**Background**
Beginners want a foldable mini camera quadcopter that they can carry in a coat pocket, fly indoors or in a calm garden, and watch from on a phone. Fixed-frame craft of this class don't fit a pocket, and their rotors get bent in bags.

**Goals**
- 300,000 craft a year.
- In flight, no more than 130 x 130 mm over the turning blades.
- Packed, no more than 95 x 85 x 40 mm; the user may turn the rotors by hand to pack it.
- Ready to fly at 50 g or less.
- 0.13 h (about 8 minutes) of flight from a 3.7 V supply, at a mean draw of no more than 14 W.
- Full-throttle lift of at least 1.25 times its weight.
- A live picture on the phone, looking ahead and slightly down.
- Control from our existing 2.4 GHz handset at 50 m in the open.

**Constraints**
- Packing and unpacking need no tools and no more than 3 N at a rotor. The craft must not fold itself in flight.
- A hard landing puts 10 N upward under one rotor; nothing may stay bent.
- The battery comes out for charging without tools, and can't be connected the wrong way round.
- Users fit spare propellers themselves, and must be able to tell which goes where.
- Factory cost of no more than 9 euros, without handset and packaging.
- We make small electric toys and household goods. We have a toolroom, presses, machining, plastics moulding, printing, welding and assembly lines. Our usual suppliers cover castings, turned parts, springs, rubber, foam, circuit boards, motors, cells and fasteners.

## Design

**What has to lift what**

I set a mass budget of 42 g under the 50 g limit. Four rotors have to lift that with something to spare, so their size comes first. Everything that folds has to work round them.

I take 40 mm propellers. At 50 mm, opposite tips would collide when packed, because the packed hubs are only 44 mm apart across the craft. At 30 mm the disc area falls to 56%, and the ideal hover power rises by a third, since it goes with one over the diameter. The 8 minutes of flight can't spare that.

For the drive, the 9 euro aim decides. Brushless motors last longer, but each needs a three-phase bridge of six transistors. A brushed coreless motor needs one transistor and a diode. I choose the 7 x 16 mm size with a 0.8 mm shaft and press the propeller straight onto it, with no gears. It gives 0.63 mN·m per ampere. At full throttle it runs at about 37,000 rpm on 1.1 A, close to its rated 0.64 mN·m, and I expect 16 g of thrust. Hover at 31,000 rpm then gives 4 x 16 x (31/37)² = 45 g.

**Packing rotors round a narrow body**

Fixed arms could meet the packed size with their blades turned lengthwise, but the pods would still stand out. With the discs clear of a 32 mm body, they reach 32 + 40 + 9 = 81 mm across, and every knock in a bag levers on them. Folded against the flanks, they reach about 54 mm. So the arms fold about vertical pivots, 41 mm apart across the body and 53 mm apart along it.

If all four folded rearward, the rear pods would stick out past the tail, open to knocks. The craft would be about 89 mm long, instead of 75 mm. I fold the front pair back and the rear pair forward. Each arm is 19.5 mm from pivot to rotor, stands 30° fore or aft of straight out, and swings 115°. The pods then lie beside the flanks, with 14 mm between their axes along the craft. The user turns the blades across the body, where they pass over the canopy.

**Keeping an arm open**

The rotor and fold axes are parallel, so the motor's reaction acts directly on the fold: 0.64 mN·m rated, 2 at its peak. With front left and rear right, as one faces the nose, turning anticlockwise from above, it pulls every arm off its open stop. Something must hold the arm there.

A separate spring and ball for each arm would be 1.2 million of each a year. Instead I cut a finger free in the lower lug of each fork. Its nub drops into one of two grooves under the arm. The grooves' flanks slope at only 30°, so the nub's crest can climb them. I estimate that the arm starts to slip at 6 to 9 mN·m and needs 20 to 33 to fold, which is 1.0 to 1.7 N at the rotor.

The fork itself is a lug on the lower shell and a lug on a bridge above it, round a 3.4 mm hollow post. The bridge lands on the post and a 1.7 mm screw pulls it down. The fork stays 4.4 mm open for a 4.2 mm arm, so a tight screw doesn't clamp the arm. One bridge serves both ends, turned half round.

**Arms that carry wires**

The motor's leads must reach the body past a moving joint. A closed one-piece arm would need long side cores and threading by hand. I split the arm at the seam height, 21 mm above the floor. The leads lie in an open channel, pass round the post, and leave through a window behind it. Both halves come from plain two-part moulds.

The halves aren't bonded, so I count them as two beams. The 10 N landing load acts 14.7 mm from the lug's edge. After the channel, the two 4.4 x 2.1 mm sections have about 4.9 mm³ of section modulus together: 10 x 14.7 / 4.9 = 30 MPa, against about 45 where ABS yields.

A snap loop on the upper half catches the lower one, which saves a screw in every arm. The motor can is pressed into both halves. Slots in the lower pod cool it, and a TPE peg under each pod is the foot.

**Power low, signals high**

The heaviest single item is the cell, at 12.6 g with its protection. I lay it in the belly with its middle 0.4 mm from the rotors' centre. It is a 7.5 x 25 x 38 mm pouch of 500 mAh. Full throttle takes about 5 A, or 10 C, against a 25 C rating. The bay is 8.8 mm high, so a pouch swollen to 8.1 mm still fits under its squashed foam pad.

A moulded door closes the bay, with a tongue in front and two sprung hooks and a button at the tail. The battery's two-pole plug is keyed and rated for 9 A. Its socket hangs on a pigtail, so it comes out with the cell and is parted below the belly.

The small slide switch is rated for 0.5 A and carries only the regulator and the WiFi board, about 0.3 A. The motors hang on the cell behind their transistors. Switching off removes the gate drive.

The flight board stands on two screw bosses and two pins above the deck. Motor, switch and WiFi leads have plugs of two, three and four poles, so that no two kinds can be swapped. Both radios get a wire aerial of about 31 mm, a quarter wave at 2.4 GHz. The camera's square sensor lies in a cradle that sets it level and dips it by 20°.

**Making 300,000**

At this volume every plastic piece is injection moulded. Printing is too slow, and machining too dear. The shell, canopy, door, bridges, arms and bezel are ABS, which takes glue, snaps and a polished face. Walls are mostly 1 to 1.2 mm, with about 1° of draft. Only the lower shell needs a slide, for the ribbed nose and the camera's seat. The door's hooks are formed through a window in its floor, which saves another.

The propellers are PP, which bends before it breaks. They come in two hands. One pip on a blade belongs with one pip under the arm, and two with two. The pads are die-cut foam.

**Order of assembly**

1. Camera, bezel, switch and WiFi board go into the lower shell.
2. Each motor goes up into its upper arm, and the lower arm with its foot snaps on beneath.
3. The arms drop over their posts, and the flight board follows.
4. The plugs go in from above, then the bridges and the pivot screws.
5. The canopy goes on and takes four screws from below, with their heads sunk in the roof of the cell bay.
6. Pad, cell and door follow, and the propellers are pressed on last.

For service, the cell comes out first, then the four screws and the canopy. The plugs and the pivot screws then free an arm.

**Check against the brief**

- Size in flight: met, 115 x 113 mm over the blade circles.
- Packed: met, 84 x 75 x 35 mm with the blades turned across. The blades set the width; the pods alone need about 54 mm.
- Mass: adding up the pieces gives about 45.5 g. That is over my 42 g budget. It leaves 4.5 g under the 50 g limit for the flight board's components, which aren't in the sum; they have to be added, and the craft weighed.
- Flight time and draw: to be tested. 1.85 Wh / 14 W = 0.13 h, which empties the cell. I expect 2.9 A in hover at 45 g, or 10.7 W, which gives about 8 minutes with a fifth of the charge kept.
- Lift: 64 / 50 = 1.28 times the weight at the 50 g limit, by calculation; to be tested.
- Picture: the view ahead, 20° down, is met; the live picture is to be tested.
- Control at 50 m: to be tested.
- Folding by hand, and holding in flight: no tools are needed; the forces are to be tested.
- Landing load: not shown yet. The 30 MPa applies at the lug's edge; just inside it the channel widens and a detent groove cuts the stretched underside. That section, the lugs and the post have to be worked out, and the whole arm in its fork is to be tested.
- Battery: the keyed plug and the tool-free door meet the need. The door's button force, about 5 N, is to be tested.
- Spare propellers: the pips, one or two on both blade and arm, show which goes where. Changing them by hand, with a 0.77 mm bore on a 0.8 mm shaft, is to be tested; if it takes too much force, the bore must change.
- Cost: not costed; parts, moulding and assembly have to be added up against the 9 euros before release. Brushed motors, moulded detents, snapped arms and one slide in all the moulds serve it.

The weak spot is a fall. The arm yields at about 15 N at best. A drop from 1 m brings 0.45 J, which at 15 N would need 30 mm of give, so landing on one foot from there would break an arm. This stays open: either the beam gets stronger, which would cost mass and lift, or the client agrees to replace broken arms, which I have yet to ask. Flying into a wall nose or tail first should fold the arm instead, which spares it. Nor is it settled that the detents, not the stops, can carry the motors' reaction for good: each ABS finger stays bent by up to 0.25 mm in its groove and slackens with time. If aged fingers let an arm slip, all rotors must turn the other way, which presses the arms onto their stops.

design.py (build123d, millimetres) builds the pieces and their assembly, and ends with product, the parts list, where each made piece names the folder of its shop programs. Its other words: bodies: what moves as one, the first standing still; joins: how the copies of a body hold; joints: a tree, each at 0 in the pose drawn; holds_by: the pair that keeps a setting, or hand, or load; stops: copies that meet at the end of a range; followers: pushed along until they touch; cables: drawn only; order: each copy with the way it comes from, and how far; show: about six seconds of the product at work; limbs: a latch, tab or flap that bends as part of its piece; yearly: how many are made in a year; spec: the ratings, loads, sizes and flows of such a product; turn: leaves its place by turning; drives: what moves each axis; tools: tool points with their payload; balances: it walks, flies, swims or balances. Part 1 of 2:

FILE: design.py
"""Folding mini camera quadcopter: four direct-drive rotors on four hand-folded arms. The nose points to -y."""

import functools
import math

from build123d import *


# ---- General
WALL, RIB = 1, 1.2
DRAFT = 1  # degrees
SLOPE = math.tan(math.radians(DRAFT))
SEAM = 21  # shell, canopy, forks and arm halves all part at this height
GAP = 0.1  # between mouldings that only meet
LEAD_IN, GLUE = 0.3, 0.06
ON_FLOOR = (Align.CENTER, Align.CENTER, Align.MIN)

# ---- Axes
PIVOT_X, PIVOT_Y = 20.5, 26.5
ARM = 19.5  # pivot to rotor
SWEEP = 30  # an open arm points this far fore or aft of straight out
FOLD = 115
BLADE_ANGLE = 35

# ---- Coreless motor 716
CAN_D, CAN_L, CAN_WALL, CAN_TOP = 7, 16, 0.25, 27
NOSE_D, NOSE_H = 2.5, 0.5
SHAFT_D, SHAFT_OUT = 0.8, 5
STEM_D, SLEEVE_D, SLEEVE_L = 2.2, 1.6, 1.5  # magnet carrier and its two bronze bearings
MAGNET_D, MAGNET_TOP, MAGNET_END = 4.9, -1, -11.5
COIL_D, COIL_BORE, COIL_TOP, COIL_END, COIL_DISC = 6.2, 5.3, -1.5, -13, 0.9
COMMUTATOR_D, COMMUTATOR_L, END_CAP_H = 1.4, 1.6, 2.4

# ---- Propeller
HUB_D, HUB_BOTTOM, HEIGHT = 3.5, 29, 35
HUB_BAND = (31.3, 34.3)  # the hub is straight where the blades join it
HUB_BORE, HUB_BORE_TOP = 0.77, CAN_TOP + SHAFT_OUT  # pressed on until the shaft's end stops it, and pulled off to change it
BLADE_EDGE = 0.45
BLADE = [
    (1, (1.1, 33.8), (-1.1, 32), 1.1),
    (3, (1.9, 33.8), (-2.2, 31.7), 1),
    (6, (2.9, 33.9), (-3.7, 31.4), 1),
    (9, (3.3, 33.9), (-4.2, 31.4), 0.9),
    (13, (3, 33.8), (-3.7, 31.9), 0.9),
    (17, (2.1, 33.6), (-2.5, 32.6), 0.8),
    (19, (1.3, 33.4), (-1.4, 33), 0.7),
    (20, (0.5, 33.3), (-0.5, 33.2), 0.5),
]
CAMBER = 0.04  # of the chord
BLADE_BLEND = 0.2  # into the hub
HUB_DIMPLE = (1.8, 0.15)  # sinks the gate's scar
PIPS, PIP_D, PIP_H, PIP_PITCH, PIP_R = {1: 1, -1: 2}, 1.2, 0.25, 1.6, 4.5

# ---- Arm
BEAM_W, BEAM_HALF, BEAM_EDGE = 4.4, 2.1, 0.4
KNUCKLE_D, KNUCKLE_BORE, KNUCKLE_ROOM_D = 7.2, 3.65, 5.4  # the bore, and the room for the leads round it
CHANNEL_W, CHANNEL_HALF, CHANNEL_FLARE = 1.2, 0.7, 4.6  # the leads' way along the beam widens toward the knuckle
KEY_FROM, KEY_TO, KEY_HALF = 11.5, 13.5, 1.2  # two keys beside the channel line the halves up
WINDOW_FRONT = -1.5  # the leads leave the knuckle through a window behind this; before it the halves bear on each other
POD_D, POD_TOP, POD_BOTTOM, POD_MOUTH, POD_EDGE = 9.2, 28.2, 6.7, 5.2, 0.4
POD_TAPER = 0.15  # a side, from the seam to either end
COLLAR_D, COLLAR_UP, COLLAR_DOWN = 10, 0.6, 1.2
CAN_SEAT, CAN_SEAT_L = 6.98, 2.9  # the closed land under the lip centres the 7 mm can
CAN_GRIP, CAN_GRIP_L = 6.95, 1.5  # the land between the slots grips it, and pushes it up to the lip as the pod closes
CAN_SPARE = 0.6  # under the can, for motors up to 16.5 long
DUCT_W, DUCT_R = 3.5, 5.35  # the leads climb inside this rib
SLOT_W, SLOT_TOP, SLOT_ANGLES = 1.7, 14.6, (0, 105, -105)
LEDGE_R, LEDGE_ANGLES = 2.8, (50, -50, 142, -142)  # four ribs keep the can off its leads in a crash
LOOP_W, LOOP_D, LOOP_TOP, LOOP_BOTTOM, LOOP_BAR = 6, 11.2, 24.4, 18.5, 1.2  # snap loop that holds the halves together
LOOP_LEG, LOOP_ROOT, LOOP_SLIT = 1.1, 24.1, 0.3  # its legs stand free in two slots behind them, up to LOOP_ROOT
BARB_R, BARB_W = 4.95, 2.6  # the loop catches 0.3 under this, with GAP to spare along the pod
BOSS_D, BOSS_BOTTOM = 5.4, 4.2
PEG_D, PEG_FLANGE_D, PEG_FLANGE_H = 2.5, 3.8, 0.6
PEG_SEAT, PEG_NECK_L, PEG_BARB_D, PEG_BARB_L = 2.4, 1.8, 3.1, 1.4  # the peg is pushed in past its barb

# ---- Forks
LUG_HALF, LUG_CORNER, LUG_PLATE, LUG_EDGE = 4.8, 2.8, 1.5, 0.9
FORK_HALF = BEAM_HALF + GAP
FORK_ROOM_D = 7.6
POST_D, POST_SPIGOT = 3.4, 0.4
RING_D, RING_H, RING_BORE, RING_SINK = 4.9, 0.7, 3.4, 0.2  # round the pivot screw's head
FINGER_R, FINGER_TIP = 2.8, 1.9  # the detent spring is the lower lug's rim, cut free round the post; its inner radius and the y of its end
FINGER_T, FINGER_SPLAY = (1.5, 1), 12  # thick at the root and under the nub; it also widens toward the root, by this angle
NUB_ANGLE, NUB_H, NUB_FROM, NUB_TO, NUB_FLANK = 50, 0.7, 2.85, 3.75, 45
RAMP = 30
NUB_PRELOAD = 0.25  # the nub is drawn so far into its groove's floor: the finger always presses

# ---- Body; outlines give the right half, from nose to tail
HALF_WIDTH = 16.1
PLAN = [(11, -36.9), (HALF_WIDTH, -31), (HALF_WIDTH, 31), (11, 36.5)]
NOSE_BOW = 1.1
BAND, BAND_LEAN = SEAM - FORK_HALF, 0.6
BELLY, BELLY_HALF, CHINE, HULL_T = 10, 13.1, 12.2, 1.2
FACE_BACK, FACE_WALL = 3.1, 1.4  # the ribbed face lies back under the band
HULL_LEAN = (0.1, 0.05, 0.025, 0.05, 0.05)  # face, cheek, flank, quarter, tail
GROOVE_X, GROOVE_PITCH, GROOVES, GROOVE_W, GROOVE_BOTTOM, GROOVE_TOP, GROOVE_DEPTH = 7, 1, 4, 0.6, 13.4, 18.1, 0.4
LAMP_X, LAMP_W, LAMP_BOTTOM = 11.6, 1.7, 12.3  # dummy lamp recesses
DECK, TRAY = 20, 18.1  # roofs of the cell bay and of the plug's room behind it
BAY_FRONT, BAY_END, BULKHEAD_BOTTOM, DOOR_FRONT, DOOR_RIM = -19.1, 19.9, 14.2, -21.2, 13.2
BAY_HALF, BAY_RIBS_Y = 13, (-8, 8)
PIGTAIL_HOLE = (7.2, 17.8, 23.4)  # width, from, to; it passes the battery socket as the board goes in
CATCH_Y, CATCH_Z = 34.3, 20.6  # the crest of the ledge in the tail that holds the door

# ---- Canopy
# each corner: (x, y) at the seam, (x, y, z) at the eaves, (x, y) where the facet above would reach FACET_TOP
FACET_TOP = 34
CANOPY = [
    (PLAN[0], (10.8, -36.7, 25.6), (8.2, -30)),
    (PLAN[1], (15.6, -30.8, 25.6), (10.2, -27)),
    ((HALF_WIDTH, -13), (15.8, -13, 27.9), (10.2, -13.5)),
    ((HALF_WIDTH, 4), (14, 4, 26), (5.5, 4)),
    ((HALF_WIDTH, 19), (15.6, 19, 24.8), (7, 19)),
    (PLAN[2], (15.6, 30.8, 23), (4, 26)),
    (PLAN[3], (10.8, 36.2, 23), (2.5, 27)),
]
ROOF_X = (0, 5, 10, 17)
ROOF = [  # y, and the height at each ROOF_X
    (-40, 27.8, 27.6, 27, 25.6),
    (-30, 29.1, 28.9, 28.2, 26.8),
    (-21, 30, 29.8, 29.2, 27.9),
    (-12, 30.8, 30.6, 30, 28.6),
    (-2, 31.3, 31, 29.8, 27),
    (8, 31.3, 31, 29, 25.5),
    (18, 30, 29.6, 27.6, 25),
    (28, 28.4, 28, 26.6, 24.6),
    (39, 26.2, 25.8, 24.8, 23.2),
]
BREATHER_D, BREATHERS = 1, [(0, -8), (0, 1), (3.7, 1), (-3.7, 1), (2.3, 5), (-2.3, 5)]
VENT_AT, VENT_W, VENT_L = (10.8, 20.6), 2, 5.4
TAIL_WINDOW_Y, TAIL_WINDOW = 33.6, (8, 2.6)  # for the red tail light; the green nose light glows through the white wall

# ---- Camera
CAMERA_AT, CAMERA_DIP = (0, -35.4, 14.4), 20
HOUSING_R, HOUSING_L = 6.1, 8
BEZEL_D, BEZEL_STEP_D, BEZEL_STEP, BEZEL_CONE_D, BEZEL_DEPTH = 7.4, 6.4, 0.3, 5.2, 1.7
BEZEL_SEAT, BEZEL_TAPER, BEZEL_L = 7.8, 0.4, 4.6  # the seat is a cone, so that a level slide can leave it
LENS_D, LENS_AT, LENS_T = 2.7, 1.4, 0.6
BARREL_D, BARREL_AT, BARREL_L, SENSOR_W, SENSOR_L = 4.3, 2.7, 2.3, 6.5, 2.6
CRADLE_TOP, CRADLE_LIP = 16.5, 0.9  # the square sensor lies on two rails, between cheeks, against two lips
CAMERA = Plane(CAMERA_AT, x_dir=(-1, 0, 0), z_dir=(0, math.cos(math.radians(CAMERA_DIP)), math.sin(math.radians(CAMERA_DIP))))  # y up, z inward

# ---- Screws for plastics: diameter, length, head diameter, head height, pilot hole, clearance hole
PIVOT_SCREW = (1.7, 5, 3.2, 1.4, 1.3, 1.9)
SHELL_SCREW = (1.4, 5, 2.7, 1.15, 1.1, 1.6)
BOARD_SCREW = (1.4, 4, *SHELL_SCREW[2:])
PILOT, CLEAR = SHELL_SCREW[4:]
SCREW_BOSS_D, HEAD_WELL_D = 3.2, 4
SHELL_SCREWS = [(x, y) for y in (-15.5, 15.5) for x in (-10, 10)]
SHELL_SCREW_Z, CANOPY_FOOT, CANOPY_SPIGOT = 21.4, 22.8, 0.6  # the heads lie sunk in the deck, away from the cell, and the tips clear the roof
CANOPY_BOSS_D, CANOPY_PILOT_TOPS = 2.8, (28.4, 28.4, 27, 27)

# ---- Battery door
TONGUE_W, TONGUE_L, TONGUE_T = 9, 1.6, 1.1
DOOR_TABS_Y, DOOR_TAB_L, DOOR_TAB_H = (-15, 15), 4, 1
LATCH_W, LATCH_T, LATCH_TRAVEL = 9, 0.95, 0.9  # the spring arm, and the room before it
HOOK_W, HOOK_CATCH, HOOK_RAKE, HOOK_PLAY = 1.8, 0.6, 18, 0.25  # two hooks, raked so that a load draws them in
BUTTON_W, BUTTON_H = 4.8, 1.5  # between the hooks; about 5 N on it free the door
DOOR_SWING = 14  # about its tongue, until the latch is out
DOOR_VENTS, DOOR_VENT_PITCH, DOOR_VENT = 6, 4.5, (16, 1.6)

# ---- Electrics
CELL_W, CELL_L, CELL_T, CELL_TAPE, CELL_Y = 25, 38, 7.5, 3, -18.6  # 752535 with its protection board; the bay takes one swollen to 8.1
CELL_PAD = (10, 20, 2)  # open-cell polyurethane, 4 kPa when the cell squeezes it by 35%; it leaves the canopy's screws free
BOARD_Z, BOARD_T, BOARD_W, BOARD_L, BOARD_END_W, BOARD_MID_L = 24, 0.8, 26, 42, 16, 26.6
BOARD_SCREWS, BOARD_PINS, BOARD_PIN_D = [(-10.2, 9.5), (10.2, -10.5)], [(-10.2, -10.5), (10.2, 9.5)], 1.4
HEADER_PITCH, HEADER_SIDE, HEADER_BACK, HEADER_MOUTH, HEADER_H = 1.2, 0.9, 2, 2.3, 1.4  # JST ACH sockets, plugged from above
HEADER_WALL, HEADER_FLOOR, HEADER_PIN, HEADER_KEY = 0.7, 0.2, 0.4, (0.6, 0.8)
MOTOR_WAYS, SWITCH_WAYS, WIFI_WAYS = 2, 3, 4  # each kind of lead has its own pole count, so that no two kinds can be swapped
MOTOR_HEADER_AT, SWITCH_HEADER_AT, WIFI_HEADER_AT = (5.1, 18.2), (-5.4, -12.2), (10, -5)  # each faces the nearer flank
LIGHTS_Y = 19.9  # side-looking lamps at the board's nose and tail
AERIAL_PAD, WIRE_HOLE = (-11.4, -6.5), 0.7
BAROMETER_AT, BAROMETER_FOAM = (9, 3), (4.4, 6, 3)
PIGTAIL_Y, PIGTAIL_DRILL = 18.2, 1.2  # where the battery socket's two leads are soldered in
SOCKET, SOCKET_DEPTH, SOCKET_PITCH, SOCKET_PIN = (6, 7, 3.9), 4.4, 2.4, 1  # BT2.0 battery connector
PLUG, PLUG_KEY, PLUG_GRIP = (4.8, 2.6), (1.2, 0.45), 5
STOWED_Y = 30.4  # the joined pair lies across the tail, and comes out with the cell
WIFI, WIFI_Y, WIFI_TAPE = (14, 24, 0.8), -2, (12, 20, 0.5)
WIFI_PARTS = [((0, 2), (8, 8, 0.9)), ((-3, -5), (4, 3, 0.9)), ((3, -5), (3.2, 2.5, 0.7)), ((0, -10.3), (9, 3, 1))]  # chip, memory, crystal, camera socket
SWITCH_AT, SWITCH, SWITCH_TRAVEL = (-9, -26.8), (3.7, 8.5, 3.5), 2
SWITCH_LUG_PITCH, SWITCH_LUG, SWITCH_RIB_H = 2.5, (0.4, 0.6, 1.5), 2.4
KNOB_W, KNOB_L, KNOB_OUT = 2.2, 2, 2.6

FORK_ROOT = HALF_WIDTH - BAND_LEAN - HULL_T - GAP - PIVOT_X  # the inside of the flank, from the pivot
FLOOR = BELLY + HULL_T
TRAY_TOP = TRAY + WALL
BEZEL_RIM = ((BEZEL_SEAT - BEZEL_D) / 2 - GLUE) / BEZEL_TAPER  # how deep the bezel's rim meets its seat
DECK_TOP = DECK + WALL
LUG_TOP = SEAM + FORK_HALF + LUG_PLATE
CORNERS = {"front left": (-1, -1), "front right": (1, -1), "rear left": (-1, 1), "rear right": (1, 1)}


# ---- Outlines

def polar(r, angle):
    return r * math.cos(math.radians(angle)), r * math.sin(math.radians(angle))


def both_sides(half):
    return [*half, *((-x, *rest) for x, *rest in reversed(half))]


def inset(half, by):
    """The right half of an outline with its edges moved inward: by one amount, or by one for each edge from nose to tail."""
    by = by if isinstance(by, (tuple, list)) else [by] * (len(half) + 1)
    chain = [(-half[0][0], half[0][1]), *(p[:2] for p in half), (-half[-1][0], half[-1][1])]
    inward = [Vector(a[1] - b[1], b[0] - a[0]).normalized() for a, b in zip(chain, chain[1:])]
    moved = []
    for (x, y, *z), m, n, a, b in zip(half, inward, inward[1:], by, by[1:]):
        cross = m.X * n.Y - m.Y * n.X
        step = ((a * n.Y - b * m.Y) / cross, (b * m.X - a * n.X) / cross) if abs(cross) > 1e-6 else (a * m.X, a * m.Y)
        moved.append((x + step[0], y + step[1], *z))
    return moved


def ring(half, z=None, bow=0.0, rise=0.0):
    """The closed outline at height z, its nose edge bowed forward and upward."""
    points = [Vector(p[0], p[1], p[2] if z is None else z) for p in both_sides(half)]
    middle = (points[0] + points[-1]) / 2 + Vector(0, -bow, rise)
    nose = Edge.make_three_point_arc(points[-1], middle, points[0]) if bow else Edge.make_line(points[-1], points[0])
    return Wire([nose, *(Edge.make_line(a, b) for a, b in zip(points, points[1:]))])


def tapered(d, z0, z1, at=(0, 0)):
    """A round boss or core pin, d across at z0, that narrows with the draft toward z1."""
    way = Plane((*at, z0), x_dir=(1, 0, 0), z_dir=(0, 0, 1 if z1 > z0 else -1))
    return Solid.make_cone(d / 2, d / 2 - SLOPE * abs(z1 - z0), abs(z1 - z0), way)


def pilot(d, mouth, end, at=(0, 0)):
    """A cored hole for a thread-forming screw, d across at half its depth."""
    return tapered(d + SLOPE * abs(end - mouth), mouth, end, at)


def rib(x0, x1, y0, y1, z0, z1):
    """A rectangular rib or pocket, full size at z0, that narrows with the draft toward z1."""
    lean = SLOPE * abs(z1 - z0)
    rims = [Wire.make_polygon([(x0 + k, y0 + k, z), (x1 - k, y0 + k, z), (x1 - k, y1 - k, z), (x0 + k, y1 - k, z)]) for k, z in ((0, z0), (lean, z1))]
    return Solid.make_loft(rims, ruled=True)


def slab(z0, z1, y0=-60, y1=60):
    return Solid.make_box(120, y1 - y0, z1 - z0, Plane((-60, y0, z0)))


def four_ways(shape):
    """A shape at the front right pivot, and its mirror images at the other three."""
    pair = [shape, shape.mirror(Plane.YZ)]
    return pair + [one.mirror(Plane.XZ) for one in pair]


# ---- Forks

def lug(side):
    """The outside of a fork half about its pivot, from the seam up (1) or down (-1); the upper one reaches in to the body's middle, the lower one to its flank."""
    depth = FORK_HALF + LUG_PLATE
    root = -PIVOT_X if side > 0 else HALF_WIDTH - 1.5 * WALL - PIVOT_X

    def rim(k, height):
        a, b = LUG_HALF - k, LUG_HALF - LUG_CORNER - k * math.tan(math.pi / 8)
        return Wire.make_polygon([(x, y, SEAM + side * height) for x, y in ((root, -a), (b, -a), (a, -b), (a, b), (b, a), (root, a))])

    lean = SLOPE * (depth - LUG_EDGE)
    return Solid.make_loft([rim(0, 0), rim(lean, depth - LUG_EDGE), rim(lean + LUG_EDGE, depth)], ruled=True)


def fork_room():
    """What the arm sweeps about the front right pivot, and the way for its leads; its two straight ends are the stops."""
    with BuildPart() as room:
        with BuildSketch(Plane.XY.offset(SEAM - FORK_HALF)):
            Circle(FORK_ROOM_D / 2)
            ends = [(Vector(polar(BEAM_W / 2, angle + 90 * way)), Vector(polar(3 * LUG_HALF, angle))) for angle, way in ((-SWEEP, -1), (FOLD - SWEEP, 1))]
            Polygon(ends[0][0], ends[0][0] + ends[0][1], ends[1][0] + ends[1][1], ends[1][0], align=None)
            Polygon((FORK_ROOT, -FORK_ROOM_D / 2 + GAP), (0, -FORK_ROOM_D / 2 + GAP), (0, FINGER_R), (FORK_ROOT, FINGER_R), align=None)
        extrude(amount=2 * FORK_HALF)
    return room.part


def nub(height, flank, start, stop, angle, z):
    """A radial ridge with sloping flanks, standing on z: the detent's nub, or the groove that it drops into."""
    foot = GAP + height / math.tan(math.radians(flank))
    with BuildPart() as ridge:
        with BuildSketch(Plane((0, 0, z), x_dir=polar(1, angle + 90), z_dir=polar(1, angle)).offset(start)):
            Polygon((-foot, 0), (foot, 0), (GAP, height), (-GAP, height), align=None)
        extrude(amount=stop - start)
    return ridge.part


def finger_slit():
    """The slit in the lower lug that frees the detent finger: from the flank, round the post, and out at the lug's end."""
    root = hull_plan(BAND)[1][0] - PIVOT_X
    with BuildSketch(Plane.XY.offset(BAND)) as slit:
        with BuildLine():
            inner, outer = (Vector(polar(r, 90 + FINGER_SPLAY)) for r in (FINGER_R - WALL, FINGER_R))
            roots = [p + Vector(polar((root - p.X) / polar(1, FINGER_SPLAY)[0], FINGER_SPLAY)) for p in (inner, outer)]
            tips = [(math.sqrt(r * r - y * y), y) for r, y in ((FINGER_R - WALL, FINGER_TIP - WALL), (FINGER_R, FINGER_TIP))]
            Polyline(inner, *roots, outer)
            RadiusArc(outer, tips[1], FINGER_R)
            Polyline(tips[1], (2 * LUG_HALF, FINGER_TIP), (2 * LUG_HALF, FINGER_TIP - WALL), tips[0])
            RadiusArc(inner, tips[0], FINGER_R - WALL)
        make_face()
    return slit.sketch


@functools.cache
def bridge_outside():
    half = Pos(PIVOT_X, 0) * lug(1)
    with BuildPart() as outside:
        add([half, half.mirror(Plane.YZ)])
    return outside.part


def make_fork_bridge():
    """Both upper lugs of one end of the body; drawn for the front, turned half round for the rear."""
    under = SEAM + FORK_HALF
    with BuildPart() as bridge:
        add(bridge_outside())
        room = Pos(PIVOT_X, 0) * fork_room()
        add([room, room.mirror(Plane.YZ)], mode=Mode.SUBTRACT)
        with Locations((0, 0, SEAM)):
            Box(2 * (HALF_WIDTH - 0.6 * WALL), 3 * LUG_HALF, FORK_HALF, align=ON_FLOOR, mode=Mode.SUBTRACT)
        for x in (-PIVOT_X, PIVOT_X):
            with Locations((x, 0, LUG_TOP)):
                Cone(RING_D / 2, RING_D / 2 - 0.2, RING_H, align=ON_FLOOR)
            with Locations((x, 0, LUG_TOP + RING_H)):
                CounterBoreHole(PIVOT_SCREW[5] / 2, RING_BORE / 2, RING_H + RING_SINK)
            with Locations((x, 0, under)):
                Cone(POST_D / 2 + 2 * GAP, POST_D / 2 + GAP / 2, POST_SPIGOT, align=ON_FLOOR, mode=Mode.SUBTRACT)
    return bridge.part


# ---- Arms, each half about its pivot, pointing along +x

def beam(side, width, depth, start, stop, edge=0.0):
    """A length of the beam, from the seam up (1) or down (-1)."""
    with BuildPart() as length:
        with BuildSketch(Plane.YZ.offset(start)) as section:
            outer = width / 2 - SLOPE * depth
            Polygon(*[(side * y, z) for y, z in both_sides([(width / 2, SEAM), (outer, SEAM + side * depth)])], align=None)
            if edge:
                chamfer(section.vertices().group_by(Axis.Y)[-1 if side > 0 else 0], edge)
        extrude(amount=stop - start)
    return length.part


def pod(z):
    """The pod's barrel from the seam to z, with the rib that holds the leads."""
    with BuildPart() as barrel:
        with Locations(Plane((ARM, 0, SEAM), x_dir=(1, 0, 0), z_dir=(0, 0, z - SEAM))):
            Cone(POD_D / 2, POD_D / 2 - POD_TAPER, abs(z - SEAM), align=ON_FLOOR)
        fillet(barrel.edges().filter_by(GeomType.CIRCLE).sort_by(Axis.Z)[-1 if z > SEAM else 0], POD_EDGE)
        add(duct(DUCT_W, DUCT_R, LEAD_IN + WALL, z - math.copysign(POD_EDGE + GAP, z - SEAM)))
    return barrel.part


def duct(width, reach, corner, z):
    """The rib on the pod's inner side, or the passage in it, from the seam to z."""
    with BuildPart() as solid:
        for height, k in ((SEAM, 0), (z, POD_TAPER)):
            with BuildSketch(Plane.XY.offset(height)):
                with Locations((ARM - reach / 2, 0)):
                    RectangleRounded(reach - 2 * k, width - 2 * k, corner)
        loft(ruled=True)
    return solid.part


def arm_outside(side):
    top = POD_TOP if side > 0 else POD_BOTTOM
    with BuildPart() as outside:
        add(tapered(COLLAR_D, SEAM, SEAM + (COLLAR_UP if side > 0 else -COLLAR_DOWN), (ARM, 0)))
        with Locations((ARM + POD_D / 2, 0, SEAM)):
            Box(POD_D / 2, LOOP_W + (-2 * WALL if side > 0 else 3 * GAP), 2 * COLLAR_DOWN, mode=Mode.SUBTRACT)
        add(pod(top))
        add(tapered(KNUCKLE_D, SEAM, SEAM + side * BEAM_HALF))
        add(beam(side, BEAM_W, BEAM_HALF, 0, ARM, BEAM_EDGE))
    return outside.part


def arm_inside(side, ways=(-1, 1)):
    """Pivot bore, the groove round the post on these sides of the arm, the channel and the duct: the way of the motor's leads."""
    with BuildPart() as inside:
        with BuildSketch(Plane.XY.offset(SEAM)):
            Circle(KNUCKLE_ROOM_D / 2)
            edge = [polar(KNUCKLE_ROOM_D / 2 - GAP, 60), (CHANNEL_FLARE, CHANNEL_W / 2), (ARM - CAN_D / 4, CHANNEL_W / 2)]
            Polygon(*((x, -y) for x, y in edge), *reversed(edge), align=None)
            for way in {-1, 1} - set(ways):
                with Locations((0, way * (CHANNEL_W + KNUCKLE_D) / 2)):
                    Rectangle(2 * CHANNEL_FLARE, KNUCKLE_D, mode=Mode.SUBTRACT)
        extrude(amount=side * CHANNEL_HALF)
        add(duct(DUCT_W - 1.9 * WALL, DUCT_R - 0.9 * WALL, LEAD_IN, CAN_TOP - GAP * 3 if side > 0 else POD_BOTTOM + 1.5 * WALL))
        with Locations((WINDOW_FRONT - KNUCKLE_D / 2, 0, SEAM)):
            Box(KNUCKLE_D, 2 * KNUCKLE_D, 2 * CHANNEL_HALF)
        with Locations((0, 0, SEAM)):
            Cylinder(KNUCKLE_BORE / 2, 3 * BEAM_HALF)
    return inside.part


def snap_loop():
    """Two sloping legs, which spring from high on the pod's wall, and the bar between their ends."""
    with BuildPart() as loop:
        with BuildSketch(Plane.XZ.shift_origin((ARM, 0, 0))):
            inner, knee, root = POD_D / 2 + GAP / 2, SEAM + COLLAR_UP / 2, CAN_D / 2 + GAP
            Polygon((inner, LOOP_BOTTOM + LEAD_IN), (inner + LEAD_IN, LOOP_BOTTOM), (LOOP_D / 2, LOOP_BOTTOM), (LOOP_D / 2, knee),
                    (POD_D / 2 - 2 * GAP, LOOP_TOP + 0.5), (root, LOOP_TOP + 0.5), (root, LOOP_ROOT), (inner, knee), align=None)
        revolve(axis=Axis((ARM, 0, 0), (0, 0, 1)))
        with BuildSketch(Plane.YZ.offset(ARM)) as frame:
            Polygon(*both_sides([(LOOP_W / 2, LOOP_BOTTOM), (LOOP_W / 2, SEAM), (LOOP_W / 2 - GAP / 2, LOOP_TOP)]), align=None)
            fillet(frame.vertices().group_by(Axis.Y)[0], 0.8)
            Polygon(*both_sides([(LOOP_W / 2 - LOOP_LEG, LOOP_BOTTOM + LOOP_BAR), (LOOP_W / 2 - LOOP_LEG + GAP / 2, LOOP_TOP + 1)]), align=None, mode=Mode.SUBTRACT)
        extrude(amount=LOOP_D, mode=Mode.INTERSECT)
    return loop.part


def loop_slots():
    """The two slots in the pod's wall that free the loop's legs."""
    near, far = LOOP_W / 2 - LOOP_LEG - LOOP_SLIT, LOOP_W / 2 + LOOP_SLIT
    return [rib(ARM, ARM + LOOP_D / 2, *sorted((way * near, way * far)), SEAM, LOOP_ROOT) for way in (-1, 1)]


def make_upper_arm():
    with BuildPart() as arm:
        add(arm_outside(1))
        add(loop_slots(), mode=Mode.SUBTRACT)
        add(arm_inside(1), mode=Mode.SUBTRACT)
        add(rib(KEY_FROM - GAP / 2, KEY_TO + GAP / 2, -KEY_HALF - GAP / 2, KEY_HALF + GAP / 2, SEAM, SEAM + CHANNEL_HALF), mode=Mode.SUBTRACT)
        with Locations((ARM, 0, SEAM)):
            Cylinder(CAN_SEAT / 2, CAN_TOP - SEAM, align=ON_FLOOR, mode=Mode.SUBTRACT)
            Cone(CAN_D / 2 + GAP / 2, CAN_SEAT / 2, CAN_TOP - CAN_SEAT_L - SEAM, align=ON_FLOOR, mode=Mode.SUBTRACT)
            Cone(CAN_D / 2 + 2 * GAP, CAN_SEAT / 2, 1.5 * LEAD_IN, align=ON_FLOOR, mode=Mode.SUBTRACT)
            Cylinder(POD_MOUTH / 2, POD_TOP - SEAM, align=ON_FLOOR, mode=Mode.SUBTRACT)
        add(snap_loop())
    return arm.part


def pod_slots():
    """The cooling slots run out through the pod's floor."""
    with BuildPart() as slots:
        for angle in SLOT_ANGLES:
            with BuildSketch(Plane((ARM, 0, 0), x_dir=polar(1, angle + 90), z_dir=polar(1, angle)).offset(BOSS_D / 2 + GAP)) as slot:
                Polygon(*both_sides([(SLOT_W / 2 + 2 * GAP, BOSS_BOTTOM), (SLOT_W / 2, SLOT_TOP)]), align=None)
                fillet(slot.vertices().group_by(Axis.Y)[-1], 0.7)
            extrude(amount=POD_D / 2)
    return slots.part


def detent_grooves(hand):
    """The open and the folded position, for an arm whose rotor turns anticlockwise (1) or clockwise (-1)."""
    angles = (NUB_ANGLE + SWEEP, NUB_ANGLE + SWEEP - FOLD)
    return [nub(NUB_H - NUB_PRELOAD, RAMP, KNUCKLE_ROOM_D / 2, NUB_TO + 3 * GAP, -hand * angle, BAND) for angle in angles]


@functools.cache
def lower_arm_outside():
    with BuildPart() as barb:
        with BuildSketch(Plane.XZ.shift_origin((ARM, 0, 0))):
            catch = LOOP_BOTTOM + LOOP_BAR + GAP
            Polygon((CAN_D / 2 + 0.5, catch), (BARB_R, catch), (BARB_R, catch + LEAD_IN), (POD_D / 2, SEAM), (CAN_D / 2 + 0.5, SEAM), align=None)
        revolve(axis=Axis((ARM, 0, 0), (0, 0, 1)))
        with Locations((ARM + POD_D / 2, 0, SEAM)):
            Box(POD_D / 2, BARB_W, 2 * BEAM_HALF, mode=Mode.INTERSECT)
    with BuildPart() as outside:
        add(arm_outside(-1))
        add(barb.part)
        add(tapered(BOSS_D, POD_BOTTOM, BOSS_BOTTOM, (ARM, 0)))
        fillet(outside.edges().group_by(Axis.Z)[0], LEAD_IN)
        with Locations((0, 0, SEAM - BEAM_HALF)):
            Cone(KNUCKLE_BORE / 2 + LEAD_IN, KNUCKLE_BORE / 2, LEAD_IN, align=ON_FLOOR, mode=Mode.SUBTRACT)
    return outside.part


@functools.cache
def can_room():
    floor, land = POD_BOTTOM + WALL, CAN_TOP - CAN_L - CAN_SPARE
    with BuildPart() as room:
        with BuildSketch(Plane.XZ.shift_origin((ARM, 0, 0))):
            Polygon((0, floor), (CAN_GRIP / 2 - SLOPE * (land - floor), floor), (CAN_GRIP / 2, land), (CAN_GRIP / 2, land + CAN_SPARE + CAN_GRIP_L),
                    (CAN_D / 2 + GAP / 10, SLOT_TOP - WALL), (CAN_D / 2 + GAP, SEAM - 2 * LEAD_IN), (CAN_D / 2 + LEAD_IN, SEAM), (0, SEAM), align=None)
        revolve(axis=Axis((ARM, 0, 0), (0, 0, 1)))
        for angle in LEDGE_ANGLES:
            add(Pos(ARM, 0) * Rot(0, 0, angle) * rib(LEDGE_R, POD_D / 2, -WALL / 2, WALL / 2, floor, land), mode=Mode.SUBTRACT)
    return room.part


def lower_arm(hand):
    """The hands differ in their detent grooves, in the side on which the leads pass the post, and in the pips that name their propeller."""
    with BuildPart() as arm:
        add(lower_arm_outside())
        add(detent_grooves(hand), mode=Mode.SUBTRACT)
        add(arm_inside(-1, [hand]), mode=Mode.SUBTRACT)
        add(can_room(), mode=Mode.SUBTRACT)
        add(pod_slots(), mode=Mode.SUBTRACT)
        add([rib(KEY_FROM, KEY_TO, *sorted((way * CHANNEL_W / 2, way * KEY_HALF)), SEAM, SEAM + CHANNEL_HALF - GAP) for way in (-1, 1)])
        with Locations((ARM, 0, BOSS_BOTTOM)):
            Cylinder(PEG_SEAT / 2, PEG_NECK_L, align=ON_FLOOR, mode=Mode.SUBTRACT)
        add(tapered(PEG_BARB_D + 2 * GAP, POD_BOTTOM + WALL, BOSS_BOTTOM + PEG_NECK_L, (ARM, 0)), mode=Mode.SUBTRACT)
        with Locations([(ARM / 2 + k * PIP_PITCH, 0, SEAM - BEAM_HALF - PIP_H) for k in range(PIPS[hand])]):
            Cone(PIP_D / 2 - GAP, PIP_D / 2, PIP_H, align=ON_FLOOR)
    return arm.part


def make_lower_arm_a():
    """Front left and rear right."""
    return lower_arm(1)


def make_lower_arm_b():
    """Front right and rear left."""
    return lower_arm(-1)


def make_foot():
    under, barb = BOSS_BOTTOM - PEG_FLANGE_H, BOSS_BOTTOM + PEG_NECK_L
    with BuildPart() as foot:
        with BuildSketch(Plane.XZ) as profile:
            Polygon((0, 0), (PEG_D / 2 - GAP / 2, 0), (PEG_D / 2 + GAP / 2, under), (PEG_FLANGE_D / 2, under), (PEG_FLANGE_D / 2, BOSS_BOTTOM),
                    (PEG_SEAT / 2, BOSS_BOTTOM), (PEG_SEAT / 2, barb), (PEG_BARB_D / 2, barb), (PEG_BARB_D / 2, barb + LEAD_IN), (PEG_SEAT / 2 - LEAD_IN, barb + PEG_BARB_L),
                    (0, barb + PEG_BARB_L), align=None)
            fillet(profile.vertices().group_by(Axis.Y)[0].sort_by(Axis.X)[-1], 0.9)
        revolve(axis=Axis.Z)
    return foot.part


# ---- Propellers

def camber_line(row, lift=0.0, bulge=0.0):
    """Trailing edge, middle and leading edge of one blade section, raised by lift, the middle by bulge."""
    r, lead, trail, _ = row
    a, b = Vector(r, *trail), Vector(r, *lead)
    return [a + (0, 0, lift), (a + b) / 2 + (0, 0, CAMBER * (b - a).length + bulge), b + (0, 0, lift)]


def blade_section(row):
    upper, lower = (camber_line(row, way * BLADE_EDGE / 2, way * row[3] / 2) for way in (1, -1))
    return Wire([Edge.make_spline(upper, parameters=[0, 1, 2]), Edge.make_line(upper[2], lower[2]),
                 Edge.make_spline(lower[::-1], parameters=[0, 1, 2]), Edge.make_line(lower[0], upper[0])])


@functools.cache
def propeller_body():
    """Hub and blades, to turn anticlockwise as seen from above."""
    blade = Solid.make_loft([blade_section(row) for row in BLADE])
    with BuildPart() as propeller:
        with BuildSketch(Plane.XZ) as profile:
            Polygon((0, HUB_BORE_TOP), (HUB_BORE / 2, HUB_BORE_TOP), (HUB_BORE / 2, HUB_BOTTOM + LEAD_IN), (HUB_BORE / 2 + LEAD_IN, HUB_BOTTOM), (HUB_D / 2 - GAP / 2, HUB_BOTTOM),
                    *((HUB_D / 2, z) for z in HUB_BAND), (HUB_D / 2 - GAP / 2, HEIGHT), (0, HEIGHT), align=None)
            fillet(profile.vertices().group_by(Axis.Y)[-1].sort_by(Axis.X)[-1], 0.5)
        revolve(axis=Axis.Z)
        with Locations((0, 0, HEIGHT - HUB_DIMPLE[1])):
            Cone(HUB_DIMPLE[0] / 2 - GAP, HUB_DIMPLE[0] / 2, HUB_DIMPLE[1], align=ON_FLOOR, mode=Mode.SUBTRACT)
        add([blade, blade.rotate(Axis.Z, 180)])
        fillet(propeller.edges(Select.NEW).filter_by(GeomType.BSPLINE), BLADE_BLEND)
    return propeller.part


def propeller(hand):
    with BuildPart() as part:
        add(propeller_body())
        middle = camber_line(BLADE[2])[1]
        with Locations([(way * (PIP_R + k * PIP_PITCH), way * middle.Y, middle.Z) for k in range(PIPS[hand]) for way in (-1, 1)]):
            Cone(PIP_D / 2, PIP_D / 2 - GAP, BLADE[2][3] / 2 + PIP_H + GAP, align=ON_FLOOR)
        if hand < 0:
            mirror(about=Plane.XZ, mode=Mode.REPLACE)
    return part.part


def make_propeller_a():
    """Turns anticlockwise, seen from above."""
    return propeller(1)


def make_propeller_b():
    """Turns clockwise."""
    return propeller(-1)


# ---- Canopy

def roof(drop):
    sections = []
    for y, *heights in ROOF:
        crown = [Vector(x, y, z - drop) for x, z in zip(ROOF_X, heights)]
        crown = [Vector(-p.X, p.Y, p.Z) for p in crown[:0:-1]] + crown
        feet = [Vector(p.X, y, BELLY) for p in (crown[-1], crown[0])]
        sections.append(Wire([Edge.make_spline(crown, parameters=[p.X for p in crown]), Edge.make_line(crown[-1], feet[0]), Edge.make_line(*feet), Edge.make_line(feet[1], crown[0])]))
    return Solid.make_loft(sections)


@functools.cache
def canopy_body(wall=0.0):
    """The faceted sides under the domed roof; with a wall, the room inside."""
    seam, eaves, top = zip(*CANOPY)
    eaves = [(x, y, z - 0.4 * wall) for x, y, z in inset(eaves, wall)]
    rings = [ring(inset(seam, wall), SEAM, NOSE_BOW), ring(eaves, None, NOSE_BOW - GAP, 0.3), ring(inset(top, 1.35 * wall), FACET_TOP, NOSE_BOW / 2)]
    with BuildPart() as body:
        add(Solid.make_loft(rings, ruled=True))
        add(roof(1.1 * wall), mode=Mode.INTERSECT)
    return body.part


def canopy_notches():
    """Where the fork bridges pass through the canopy's flanks."""
    with BuildPart() as notches:
        with BuildSketch(Plane.YZ):
            with Locations((-PIVOT_Y, 0), (PIVOT_Y, 0)):
                Polygon(*both_sides([(LUG_HALF + 2 * GAP, SEAM - 1), (LUG_HALF + GAP, LUG_TOP - LUG_EDGE), (LUG_HALF - LUG_EDGE, LUG_TOP + GAP)]), align=None)
        extrude(amount=PIVOT_X, both=True)
    return notches.part


def canopy_bosses():
    """Four screw bosses that hang from the roof."""
    with BuildPart() as bosses:
        for at in SHELL_SCREWS:
            add(tapered(CANOPY_BOSS_D + 2 * SLOPE * (FACET_TOP - CANOPY_FOOT), FACET_TOP, CANOPY_FOOT, at))
        add(roof(WALL / 2), mode=Mode.INTERSECT)
        add([pilot(PILOT, CANOPY_FOOT, top, at) for at, top in zip(SHELL_SCREWS, CANOPY_PILOT_TOPS)], mode=Mode.SUBTRACT)
    return bosses.part


def canopy_openings():
    with BuildPart() as openings:
        with BuildSketch(Plane.XY.offset(SEAM + WALL)):
            with Locations(BREATHERS):
                Circle(BREATHER_D / 2)
            with Locations(both_sides([VENT_AT])):
                SlotOverall(VENT_L, VENT_W, rotation=90)
            with Locations((0, TAIL_WINDOW_Y)):
                RectangleRounded(*TAIL_WINDOW, WALL / 2)
        extrude(amount=FACET_TOP - SEAM)
    return openings.part


def make_canopy():
    with BuildPart() as canopy:
        add(canopy_body())
        add(canopy_body(WALL), mode=Mode.SUBTRACT)
        add(canopy_notches(), mode=Mode.SUBTRACT)
        add(canopy_openings(), mode=Mode.SUBTRACT)
        add(canopy_bosses())
    return canopy.part


# ---- Lower shell and battery door

def hull_plan(z, wall=0.0):
    """The hull's outline below the band, or its inside."""
    start = (FACE_BACK, *[BAND_LEAN] * 4)
    walls = (FACE_WALL * wall, *[HULL_T * wall] * 4)
    return inset(PLAN, [s + lean * (BAND - z) + w for s, lean, w in zip(start, HULL_LEAN, walls)])


@functools.cache
def hull(wall=0.0):
    """The hull below the band, with its chamfered bilges; with a wall, the room inside."""
    bottom, top = BELLY + HULL_T * wall, BAND + wall
    with BuildPart() as body:
        add(Solid.make_loft([ring(hull_plan(z, wall), z) for z in (bottom, top)], ruled=True))
        with BuildSketch(Plane.XZ):
            keel, run = BELLY_HALF - 0.5 * wall, (hull_plan(CHINE)[1][0] - BELLY_HALF) / (CHINE - BELLY)
            Polygon(*both_sides([(keel, bottom), (keel + run * (top - BELLY), top + bottom - BELLY)]), align=None)
        extrude(amount=60, both=True, mode=Mode.INTERSECT)
    return body.part


def camera_housing(wall=0.0):
    """The U-shaped nose that holds the camera, which runs out into the belly; with a wall, the room inside."""
    with BuildPart() as housing:
        for back in (0, HOUSING_L):
            r = HOUSING_R - wall + 2 * SLOPE * back
            with BuildSketch(Plane(CAMERA.offset(FACE_WALL * wall).origin + (0, back, -0.4 * wall), CAMERA.x_dir, CAMERA.z_dir)):
                with BuildLine():
                    sides = [polar(r, -2 * DRAFT), Vector(polar(r, -2 * DRAFT)) + polar(HOUSING_L, 90 - 2 * DRAFT)]
                    ThreePointArc((-sides[0][0], sides[0][1]), (0, -r), sides[0])
                    Polyline(sides[0], sides[1], (-sides[1].X, sides[1].Y), (-sides[0][0], sides[0][1]))
                make_face()
        loft(ruled=True)
        with BuildSketch(Plane.YZ):
            end = CAMERA_AT[1] + HOUSING_L - 0.4 * wall
            Polygon((-60, 0), (end - 2 * FLOOR, wall), (end, FLOOR + wall), (end, BAND + wall), (-60, BAND + wall), align=None)
        extrude(amount=HALF_WIDTH, both=True, mode=Mode.INTERSECT)
    return housing.part


def nose_details():
    """Grooves, lamp recesses and the bezel's seat."""
    foot, head = (Vector(0, hull_plan(z)[0][1] + GROOVE_DEPTH, z) for z in (BELLY, GROOVE_TOP))
    face = Plane(head, x_dir=(1, 0, 0), z_dir=Vector(1, 0, 0).cross(head - foot))
    recesses = [(GROOVE_X + k * GROOVE_PITCH, GROOVE_W, GROOVE_BOTTOM) for k in range(GROOVES)] + [(LAMP_X, LAMP_W, LAMP_BOTTOM)]
    with BuildPart() as details:
        with BuildSketch(face):
            for x, width, bottom in recesses:
                with Locations(both_sides([(x, 0)])):
                    RectangleRounded(width, GROOVE_TOP - bottom, width / 4, align=(Align.CENTER, Align.MAX))
        extrude(amount=2 * GROOVE_DEPTH, dir=(0, -1, 0))
        with Locations(CAMERA):
            Cone(BEZEL_SEAT / 2, BEZEL_SEAT / 2 - BEZEL_TAPER * (FACE_WALL + GAP), FACE_WALL + GAP, align=ON_FLOOR)
    return details.part


@functools.cache
def shell_outside():
    """Band, hull, camera housing and the four lower lugs, as one full body."""
    with BuildPart() as lower_lug:
        add(lug(-1))
        with BuildSketch(Plane.XZ.offset(GAP / 2 - FINGER_TIP)):  # tapers the detent finger
            root, tip, under = hull_plan(BAND)[1][0] - PIVOT_X, polar(NUB_FROM, NUB_ANGLE)[0], BAND - 2 * LUG_PLATE
            Polygon((root / 2, under), (2 * LUG_HALF, under), (2 * LUG_HALF, BAND - FINGER_T[1]), (tip, BAND - FINGER_T[1]), (root / 2, BAND - FINGER_T[0]), align=None)
        extrude(amount=-LUG_HALF, mode=Mode.SUBTRACT)
    with BuildPart() as outside:
        add(Solid.make_loft([ring(PLAN, SEAM, NOSE_BOW), ring(inset(PLAN, BAND_LEAN), BAND, NOSE_BOW)], ruled=True))
        add(hull())
        add(camera_housing())
        add(four_ways(Pos(PIVOT_X, -PIVOT_Y) * lower_lug.part))
    return outside.part


def bay():
    """The room under the deck, open downward: it narrows upward from the hull's inside at the door's rim."""
    mouth = hull_plan(DOOR_RIM, WALL)
    with BuildPart() as room:
        add(Solid.make_loft([ring(mouth, DOOR_RIM), ring(inset(mouth, SLOPE / 1.6 * (DECK - DOOR_RIM)), DECK)], ruled=True))
        with BuildSketch(Plane.YZ):
            Polygon((DOOR_FRONT, DOOR_RIM), (60, DOOR_RIM), (60, TRAY), (BAY_END, TRAY), (BAY_END - GAP / 2, DECK), (BAY_FRONT + GAP, DECK), (BAY_FRONT, BULKHEAD_BOTTOM),
                    (BAY_FRONT - RIB, BULKHEAD_BOTTOM), align=None)
        extrude(amount=HALF_WIDTH, both=True, mode=Mode.INTERSECT)
        add(slab(0, DOOR_RIM, DOOR_FRONT))
        # the way of the door's latch: a notch in the tail for its button, a lead-in under the catch, and a slot in the tray
        front, lead = CATCH_Y - GAP - LATCH_T - LATCH_TRAVEL, CATCH_Z - 1.5 * LEAD_IN
        add(latch_prism([(front - GAP, DOOR_RIM), (60, DOOR_RIM), (60, BAND), (CATCH_Y + lead - BAND, BAND), (CATCH_Y - GAP, lead + GAP), (front, lead + GAP)], LATCH_W + 3 * LEAD_IN))
    return room.part


def shell_room():
    """The room that is open upward: the nose bay, and the tray in the tail."""
    under_band = BAND + WALL
    with BuildPart() as room:
        add(hull(WALL))
        add(camera_housing(WALL))
        add(Solid.make_loft([ring(inset(PLAN, HULL_T), SEAM, NOSE_BOW), ring(inset(PLAN, HULL_T + BAND_LEAN / 2), under_band, NOSE_BOW)], ruled=True))
        with BuildSketch(Plane.YZ):
            Polygon((DOOR_FRONT, BELLY), (60, BELLY), (60, TRAY_TOP), (BAY_END + WALL, TRAY_TOP), (BAY_END + WALL - GAP / 2, DECK_TOP), (BAY_FRONT - RIB + GAP, DECK_TOP),
                    (BAY_FRONT - RIB, BULKHEAD_BOTTOM), (DOOR_FRONT, DOOR_RIM), align=None)
        extrude(amount=HALF_WIDTH, both=True, mode=Mode.SUBTRACT)
    return room.part


def head_wells():
    """Pockets in the deck's underside for the heads of the canopy screws."""
    return [tapered(HEAD_WELL_D + GAP, DECK, SHELL_SCREW_Z, at) for at in SHELL_SCREWS]


def camera_cradle():
    """Two rails that set the sensor level and at its dip, each with a lip before it and a cheek beside it."""
    seat, front, side = -SENSOR_W / 2, BARREL_AT + BARREL_L, SENSOR_W / 2 + GLUE
    corners = [(seat, front + SENSOR_L), (seat, front), (seat + CRADLE_LIP, front), (seat + CRADLE_LIP, front - CRADLE_LIP)]
    top, foot = [tuple(CAMERA.from_local_coords((0, *corner)))[1:] for corner in corners], FLOOR - WALL
    with BuildPart() as cradle:
        for way in (-1, 1):
            with BuildSketch(Plane.YZ.offset(way * (side + GAP))):
                Polygon(*top, (top[-1][0] - GAP, foot), (top[0][0] + GAP, foot), align=None)
            extrude(amount=WALL + GAP, dir=(-way, 0, 0))
            add(rib(*sorted((way * (side - GAP / 2), way * (side + RIB))), top[-1][0] - 2 * GAP, top[0][0] + 2 * GAP, foot, CRADLE_TOP))
    return cradle.part

def make_lower_shell():
    post_top = SEAM + FORK_HALF + POST_SPIGOT
    with BuildPart() as fork_cuts:
        add(fork_room())
        extrude(finger_slit(), amount=-2 * LUG_PLATE)
        with Locations((FORK_ROOT, FINGER_R - GAP, BAND)):
            Box(3 * LUG_HALF, LUG_HALF - FINGER_R + 2 * GAP, FORK_HALF, align=Align.MIN)
    with BuildPart() as post:
        add(tapered(POST_D + GAP / 2, BAND, post_top))
        chamfer(post.edges().sort_by(Axis.Z)[-1], LEAD_IN / 2)
        add(pilot(PIVOT_SCREW[4], post_top, BAND), mode=Mode.SUBTRACT)
        add(nub(NUB_H, NUB_FLANK, NUB_FROM, NUB_TO, NUB_ANGLE, BAND))
        extrude(finger_slit(), amount=NUB_H, mode=Mode.SUBTRACT)  # the nub's foot ends at the finger's edge
    with BuildPart() as shell:
        add(shell_outside())
        add(shell_room(), mode=Mode.SUBTRACT)
        ledge = CATCH_Y + RIB
        add(latch_prism([(CATCH_Y - GAP / 4, TRAY_TOP), (ledge, TRAY_TOP), (ledge, hook_line(ledge)), (CATCH_Y, CATCH_Z)], LATCH_W + 3 * WALL))
        add(camera_cradle())
        add(bay(), mode=Mode.SUBTRACT)
        add(nose_details(), mode=Mode.SUBTRACT)
        add(four_ways(Pos(PIVOT_X, -PIVOT_Y) * fork_cuts.part), mode=Mode.SUBTRACT)
        add([one for solid in post.solids() for one in four_ways(Pos(PIVOT_X, -PIVOT_Y) * solid)])
        # seats for the canopy's bosses
        add([tapered(HEAD_WELL_D + 2 * WALL, DECK_TOP, CANOPY_FOOT + CANOPY_SPIGOT, at) for at in SHELL_SCREWS])
        add(head_wells(), mode=Mode.SUBTRACT)
        with Locations([(*at, CANOPY_FOOT) for at in SHELL_SCREWS]):
            Cone(CANOPY_BOSS_D / 2 + GAP, CANOPY_BOSS_D / 2 + GAP + LEAD_IN, CANOPY_SPIGOT, align=ON_FLOOR, mode=Mode.SUBTRACT)
            Hole(CLEAR / 2, 2 * WALL)
        # the flight board stands on two screw bosses and two pins
        add([tapered(SCREW_BOSS_D, DECK_TOP, BOARD_Z, at) for at in BOARD_SCREWS])
        add([pilot(PILOT, BOARD_Z, DECK + WALL / 2, at) for at in BOARD_SCREWS], mode=Mode.SUBTRACT)
        add([tapered(BOARD_PIN_D + WALL, DECK_TOP, BOARD_Z, at) for at in BOARD_PINS])
        with Locations([(*at, BOARD_Z) for at in BOARD_PINS]):
            Cone(BOARD_PIN_D / 2, BOARD_PIN_D / 2 - GAP, 1.5 * BOARD_T, align=ON_FLOOR)
        # ribs round the cell, and the hole for the pigtail
        for way in (-1, 1):
            for y in BAY_RIBS_Y:
                add(rib(*sorted((way * BAY_HALF, way * (HALF_WIDTH - 1.5 * WALL))), y - RIB / 2, y + RIB / 2, DECK, BULKHEAD_BOTTOM))
            add(rib(*sorted((way * (BAY_HALF - 3 * WALL), way * (HALF_WIDTH - 1.5 * WALL))), BAY_END, BAY_END + RIB, TRAY, BULKHEAD_BOTTOM))
        with BuildSketch(Plane.XY.offset(TRAY)):
            with Locations((0, PIGTAIL_HOLE[1])):
                RectangleRounded(PIGTAIL_HOLE[0], PIGTAIL_HOLE[2] - PIGTAIL_HOLE[1], WALL, align=(Align.CENTER, Align.MIN))
        extrude(amount=DECK_TOP - TRAY, mode=Mode.SUBTRACT)
        # pocket and slot for the switch
        x, y = SWITCH_AT
        front, back, half = hull_plan(FLOOR, WALL / 2)[0][1], y + SWITCH[1] / 2 + GAP, SWITCH[0] / 2 + GAP
        add([rib(x - half - RIB, x - half, front, back + RIB, FLOOR, FLOOR + SWITCH_RIB_H), rib(x + half, x + half + RIB, front, back + RIB, FLOOR, FLOOR + SWITCH_RIB_H),
             rib(x - half - RIB, x + half + RIB, back, back + RIB, FLOOR, FLOOR + SWITCH_RIB_H)])
        with Locations((x, y, BELLY)):
            Box(KNOB_W + 0.6, KNOB_L + SWITCH_TRAVEL + 1, HULL_T, align=ON_FLOOR, mode=Mode.SUBTRACT)
    return shell.part


@functools.cache
def door_outside():
    with BuildPart() as outside:
        add(hull())
        add(slab(BELLY, DOOR_RIM, DOOR_FRONT + GAP), mode=Mode.INTERSECT)
    return outside.part


def latch_prism(profile, width, x=0):
    """A profile in y and z, so wide at the belly and centred on x, that narrows upward with the draft."""
    with BuildPart() as prism:
        with BuildSketch(Plane.YZ.offset(x)):
            Polygon(*profile, align=None)
        extrude(amount=width, both=True)
        add(rib(x - width / 2, x + width / 2, 0, 60, BELLY, BOARD_Z), mode=Mode.INTERSECT)
    return prism.part


def hook_line(y):
    """The height of the ledge's raked top at y."""
    return CATCH_Z - (y - CATCH_Y) * math.tan(math.radians(HOOK_RAKE))


def latch():
    """The spring arm at the door's tail, with its button and two hooks, before the window cuts its back free."""
    back, tip, button, top = CATCH_Y - GAP, CATCH_Y + HOOK_CATCH, PLAN[-1][1] - GAP, BAND - LEAD_IN
    front, crest = back - LATCH_T, hook_line(tip) + HOOK_PLAY + 2 * GAP
    root = front - 1.5 * SLOPE * (CATCH_Z - FLOOR)
    with BuildPart() as arm:
        add(latch_prism([(root - LEAD_IN, FLOOR), (tip, FLOOR), (tip, crest), (back - GAP, crest + RIB), (front, crest + RIB), (root, FLOOR + LEAD_IN)], LATCH_W))
        add(rib(HOOK_W - LATCH_W / 2, LATCH_W / 2 - HOOK_W, root - WALL, button, crest + RIB, top), mode=Mode.SUBTRACT)
        add(latch_prism([(back - LEAD_IN, FLOOR), (button, FLOOR), (button, top - LEAD_IN), (button - LEAD_IN, top), (back - LEAD_IN, top)], BUTTON_W))
    return arm.part


def latch_window():
    """The gap in the door's tail, through which the mould forms the latch's back and the undersides of its button and hooks."""
    back, end, under = CATCH_Y - GAP, PLAN[-1][1] + WALL, BAND - LEAD_IN - BUTTON_H
    foot, wide = back - SLOPE * (CATCH_Z - BELLY), LATCH_W / 2 + LEAD_IN
    hook = [(foot, BELLY), (end + LEAD_IN, BELLY), (end, hook_line(end) + HOOK_PLAY), (back, hook_line(back) + HOOK_PLAY)]
    with BuildPart() as window:
        add(latch_prism(hook, 2 * wide))
        add(rib(-BUTTON_W / 2 - GAP, BUTTON_W / 2 + GAP, foot - WALL, end + WALL, BOARD_Z, under), mode=Mode.SUBTRACT)
    return window.part


def make_battery_door():
    flank = hull_plan(DOOR_RIM, WALL)[1][0] - GAP
    with BuildPart() as door:
        add(door_outside())
        add(hull(WALL), mode=Mode.SUBTRACT)
        with BuildSketch(Plane.YZ):  # the tongue hooks over the floor of the nose
            tip, root = DOOR_FRONT - TONGUE_L, DOOR_FRONT + GAP + WALL
            Polygon((tip, FLOOR + LEAD_IN), (tip + 2 * LEAD_IN, FLOOR), (root + LEAD_IN, FLOOR), (root - WALL / 2, FLOOR + TONGUE_T), (tip, FLOOR + TONGUE_T), align=None)
        extrude(amount=TONGUE_W / 2, both=True)
        for y in DOOR_TABS_Y:  # tabs centre the door between the flanks
            with BuildSketch(Plane.XZ.offset(-y)):
                for way in (-1, 1):
                    corners = [(flank - RIB, FLOOR), (flank - 0.5, FLOOR), (flank, CHINE), (flank, DOOR_RIM + DOOR_TAB_H - LEAD_IN), (flank - LEAD_IN, DOOR_RIM + DOOR_TAB_H), (flank - RIB, DOOR_RIM + DOOR_TAB_H)]
                    Polygon(*[(way * x, z) for x, z in corners][::way], align=None)
            extrude(amount=DOOR_TAB_L / 2, both=True)
        with BuildSketch(Plane.XY.offset(BELLY)):
            with GridLocations(0, DOOR_VENT_PITCH, 1, DOOR_VENTS):
                SlotOverall(*DOOR_VENT)
        extrude(amount=HULL_T, mode=Mode.SUBTRACT)
        add(latch())
        add(latch_window(), mode=Mode.SUBTRACT)
    return door.part


# ---- Camera, each piece along the camera's axis, from the housing's face inward

def make_bezel():
    bore, grip, back = LENS_D / 2 + GAP, BARREL_D / 2 + GLUE, BEZEL_SEAT / 2 - BEZEL_TAPER * FACE_WALL - GLUE
    with BuildPart() as bezel:
        with BuildSketch(Plane.XZ):
            Polygon((BEZEL_STEP_D / 2, 0), (BEZEL_D / 2, 0), (BEZEL_D / 2, BEZEL_RIM), (back, FACE_WALL), (back - GAP, BEZEL_L), (grip + LEAD_IN, BEZEL_L), (grip, BEZEL_L - LEAD_IN),
                    (grip, BARREL_AT), (bore, BARREL_AT), (bore, BEZEL_DEPTH), (BEZEL_CONE_D / 2 - LEAD_IN, BEZEL_DEPTH - 2 * LEAD_IN),
                    (BEZEL_CONE_D / 2, BEZEL_STEP), (BEZEL_STEP_D / 2 - GAP, BEZEL_STEP), align=None)
        revolve(axis=Axis.Z)
    return bezel.part


def make_camera_head():
    with BuildPart() as head:
        with Locations((0, 0, LENS_AT + LENS_T)):
            Cylinder(LENS_D / 2, BARREL_AT - LENS_AT - LENS_T, align=ON_FLOOR)
        with Locations((0, 0, BARREL_AT)):
            Cylinder(BARREL_D / 2, BARREL_L, align=ON_FLOOR)
        with BuildSketch(Plane.XY.offset(BARREL_AT + BARREL_L)):
            RectangleRounded(SENSOR_W, SENSOR_W, 0.5)
        extrude(amount=SENSOR_L)
    return head.part


def make_camera_lens():
    with BuildPart() as lens:
        with Locations((0, 0, LENS_AT)):
            Cylinder(LENS_D / 2, LENS_T, align=ON_FLOOR)
        fillet(lens.edges().sort_by(Axis.Z)[0], LEAD_IN)
        with Locations((0, 0, LENS_AT)):
            Cone(LENS_D / 3.5, LENS_D / 4, GAP, align=ON_FLOOR, mode=Mode.SUBTRACT)
    return lens.part


def make_wifi_board():
    with BuildPart() as board:
        with BuildSketch():
            RectangleRounded(*WIFI[:2], WALL)
        extrude(amount=WIFI[2])
        for at, size in WIFI_PARTS:
            with Locations((*at, WIFI[2])):
                Box(*size, align=ON_FLOOR)
    return board.part


# ---- Motor, each piece from the can's front face

def tube(outer, inner, top, bottom):
    with BuildPart() as length:
        with BuildSketch(Plane.XY.offset(bottom)):
            Circle(outer / 2)
            Circle(inner / 2, mode=Mode.SUBTRACT)
        extrude(amount=top - bottom)
    return length.part


def make_motor_can():
    with BuildPart() as can:
        Cylinder(CAN_D / 2, CAN_L, align=(Align.CENTER, Align.CENTER, Align.MAX))
        fillet(can.edges().group_by(Axis.Z)[-1], 0.4)
        with Locations((0, 0, -2 * CAN_WALL)):
            Cylinder(CAN_D / 2 - CAN_WALL, CAN_L, align=(Align.CENTER, Align.CENTER, Align.MAX), mode=Mode.SUBTRACT)
        add(tube(NOSE_D, SLEEVE_D, NOSE_H, 0))
        add(tube(STEM_D, SLEEVE_D, 0, MAGNET_END))
        Hole(SLEEVE_D / 2)
    return can.part


def make_motor_magnet():
    return tube(MAGNET_D, STEM_D, MAGNET_TOP, MAGNET_END)


def make_motor_bearing():
    return tube(SLEEVE_D, SHAFT_D + 0.04, SLEEVE_L, 0)


def make_motor_end_cap():
    with BuildPart() as cap:
        with Locations((0, 0, -CAN_L)):
            Cylinder(CAN_D / 2 - CAN_WALL, END_CAP_H, align=ON_FLOOR)
        with Locations((0, 0, END_CAP_H - CAN_L)):
            Hole(MAGNET_D / 2, COMMUTATOR_L)
        with Locations([(0, way * (COMMUTATOR_D / 2 + GAP), COIL_END - COMMUTATOR_L + 0.3) for way in (-1, 1)]):
            Box(MAGNET_D, GAP, 0.5, align=ON_FLOOR)  # brushes
    return cap.part


def make_motor_shaft():
    with BuildPart() as shaft:
        with Locations((0, 0, COIL_END - COMMUTATOR_L)):
            Cylinder(SHAFT_D / 2, SHAFT_OUT - COIL_END + COMMUTATOR_L, align=ON_FLOOR)
            Cylinder(COMMUTATOR_D / 2, COMMUTATOR_L, align=ON_FLOOR)
        chamfer(shaft.edges().group_by(Axis.Z)[-1], GAP)
    return shaft.part


def make_motor_winding():
    with BuildPart() as winding:
        add(tube(COIL_D, COIL_BORE, COIL_TOP, COIL_END))
        add(tube(COIL_BORE, SHAFT_D, COIL_END + COIL_DISC, COIL_END))
    return winding.part


# ---- Flight board, supply and switch

BOARD_OUTLINE = both_sides([(BOARD_END_W / 2, -BOARD_L / 2), (BOARD_END_W / 2, -BOARD_MID_L / 2), (BOARD_W / 2, -BOARD_MID_L / 2),
                            (BOARD_W / 2, BOARD_MID_L / 2), (BOARD_END_W / 2, BOARD_MID_L / 2), (BOARD_END_W / 2, BOARD_L / 2)])
PIGTAIL_PADS = both_sides([(SOCKET_PITCH / 2, PIGTAIL_Y)])
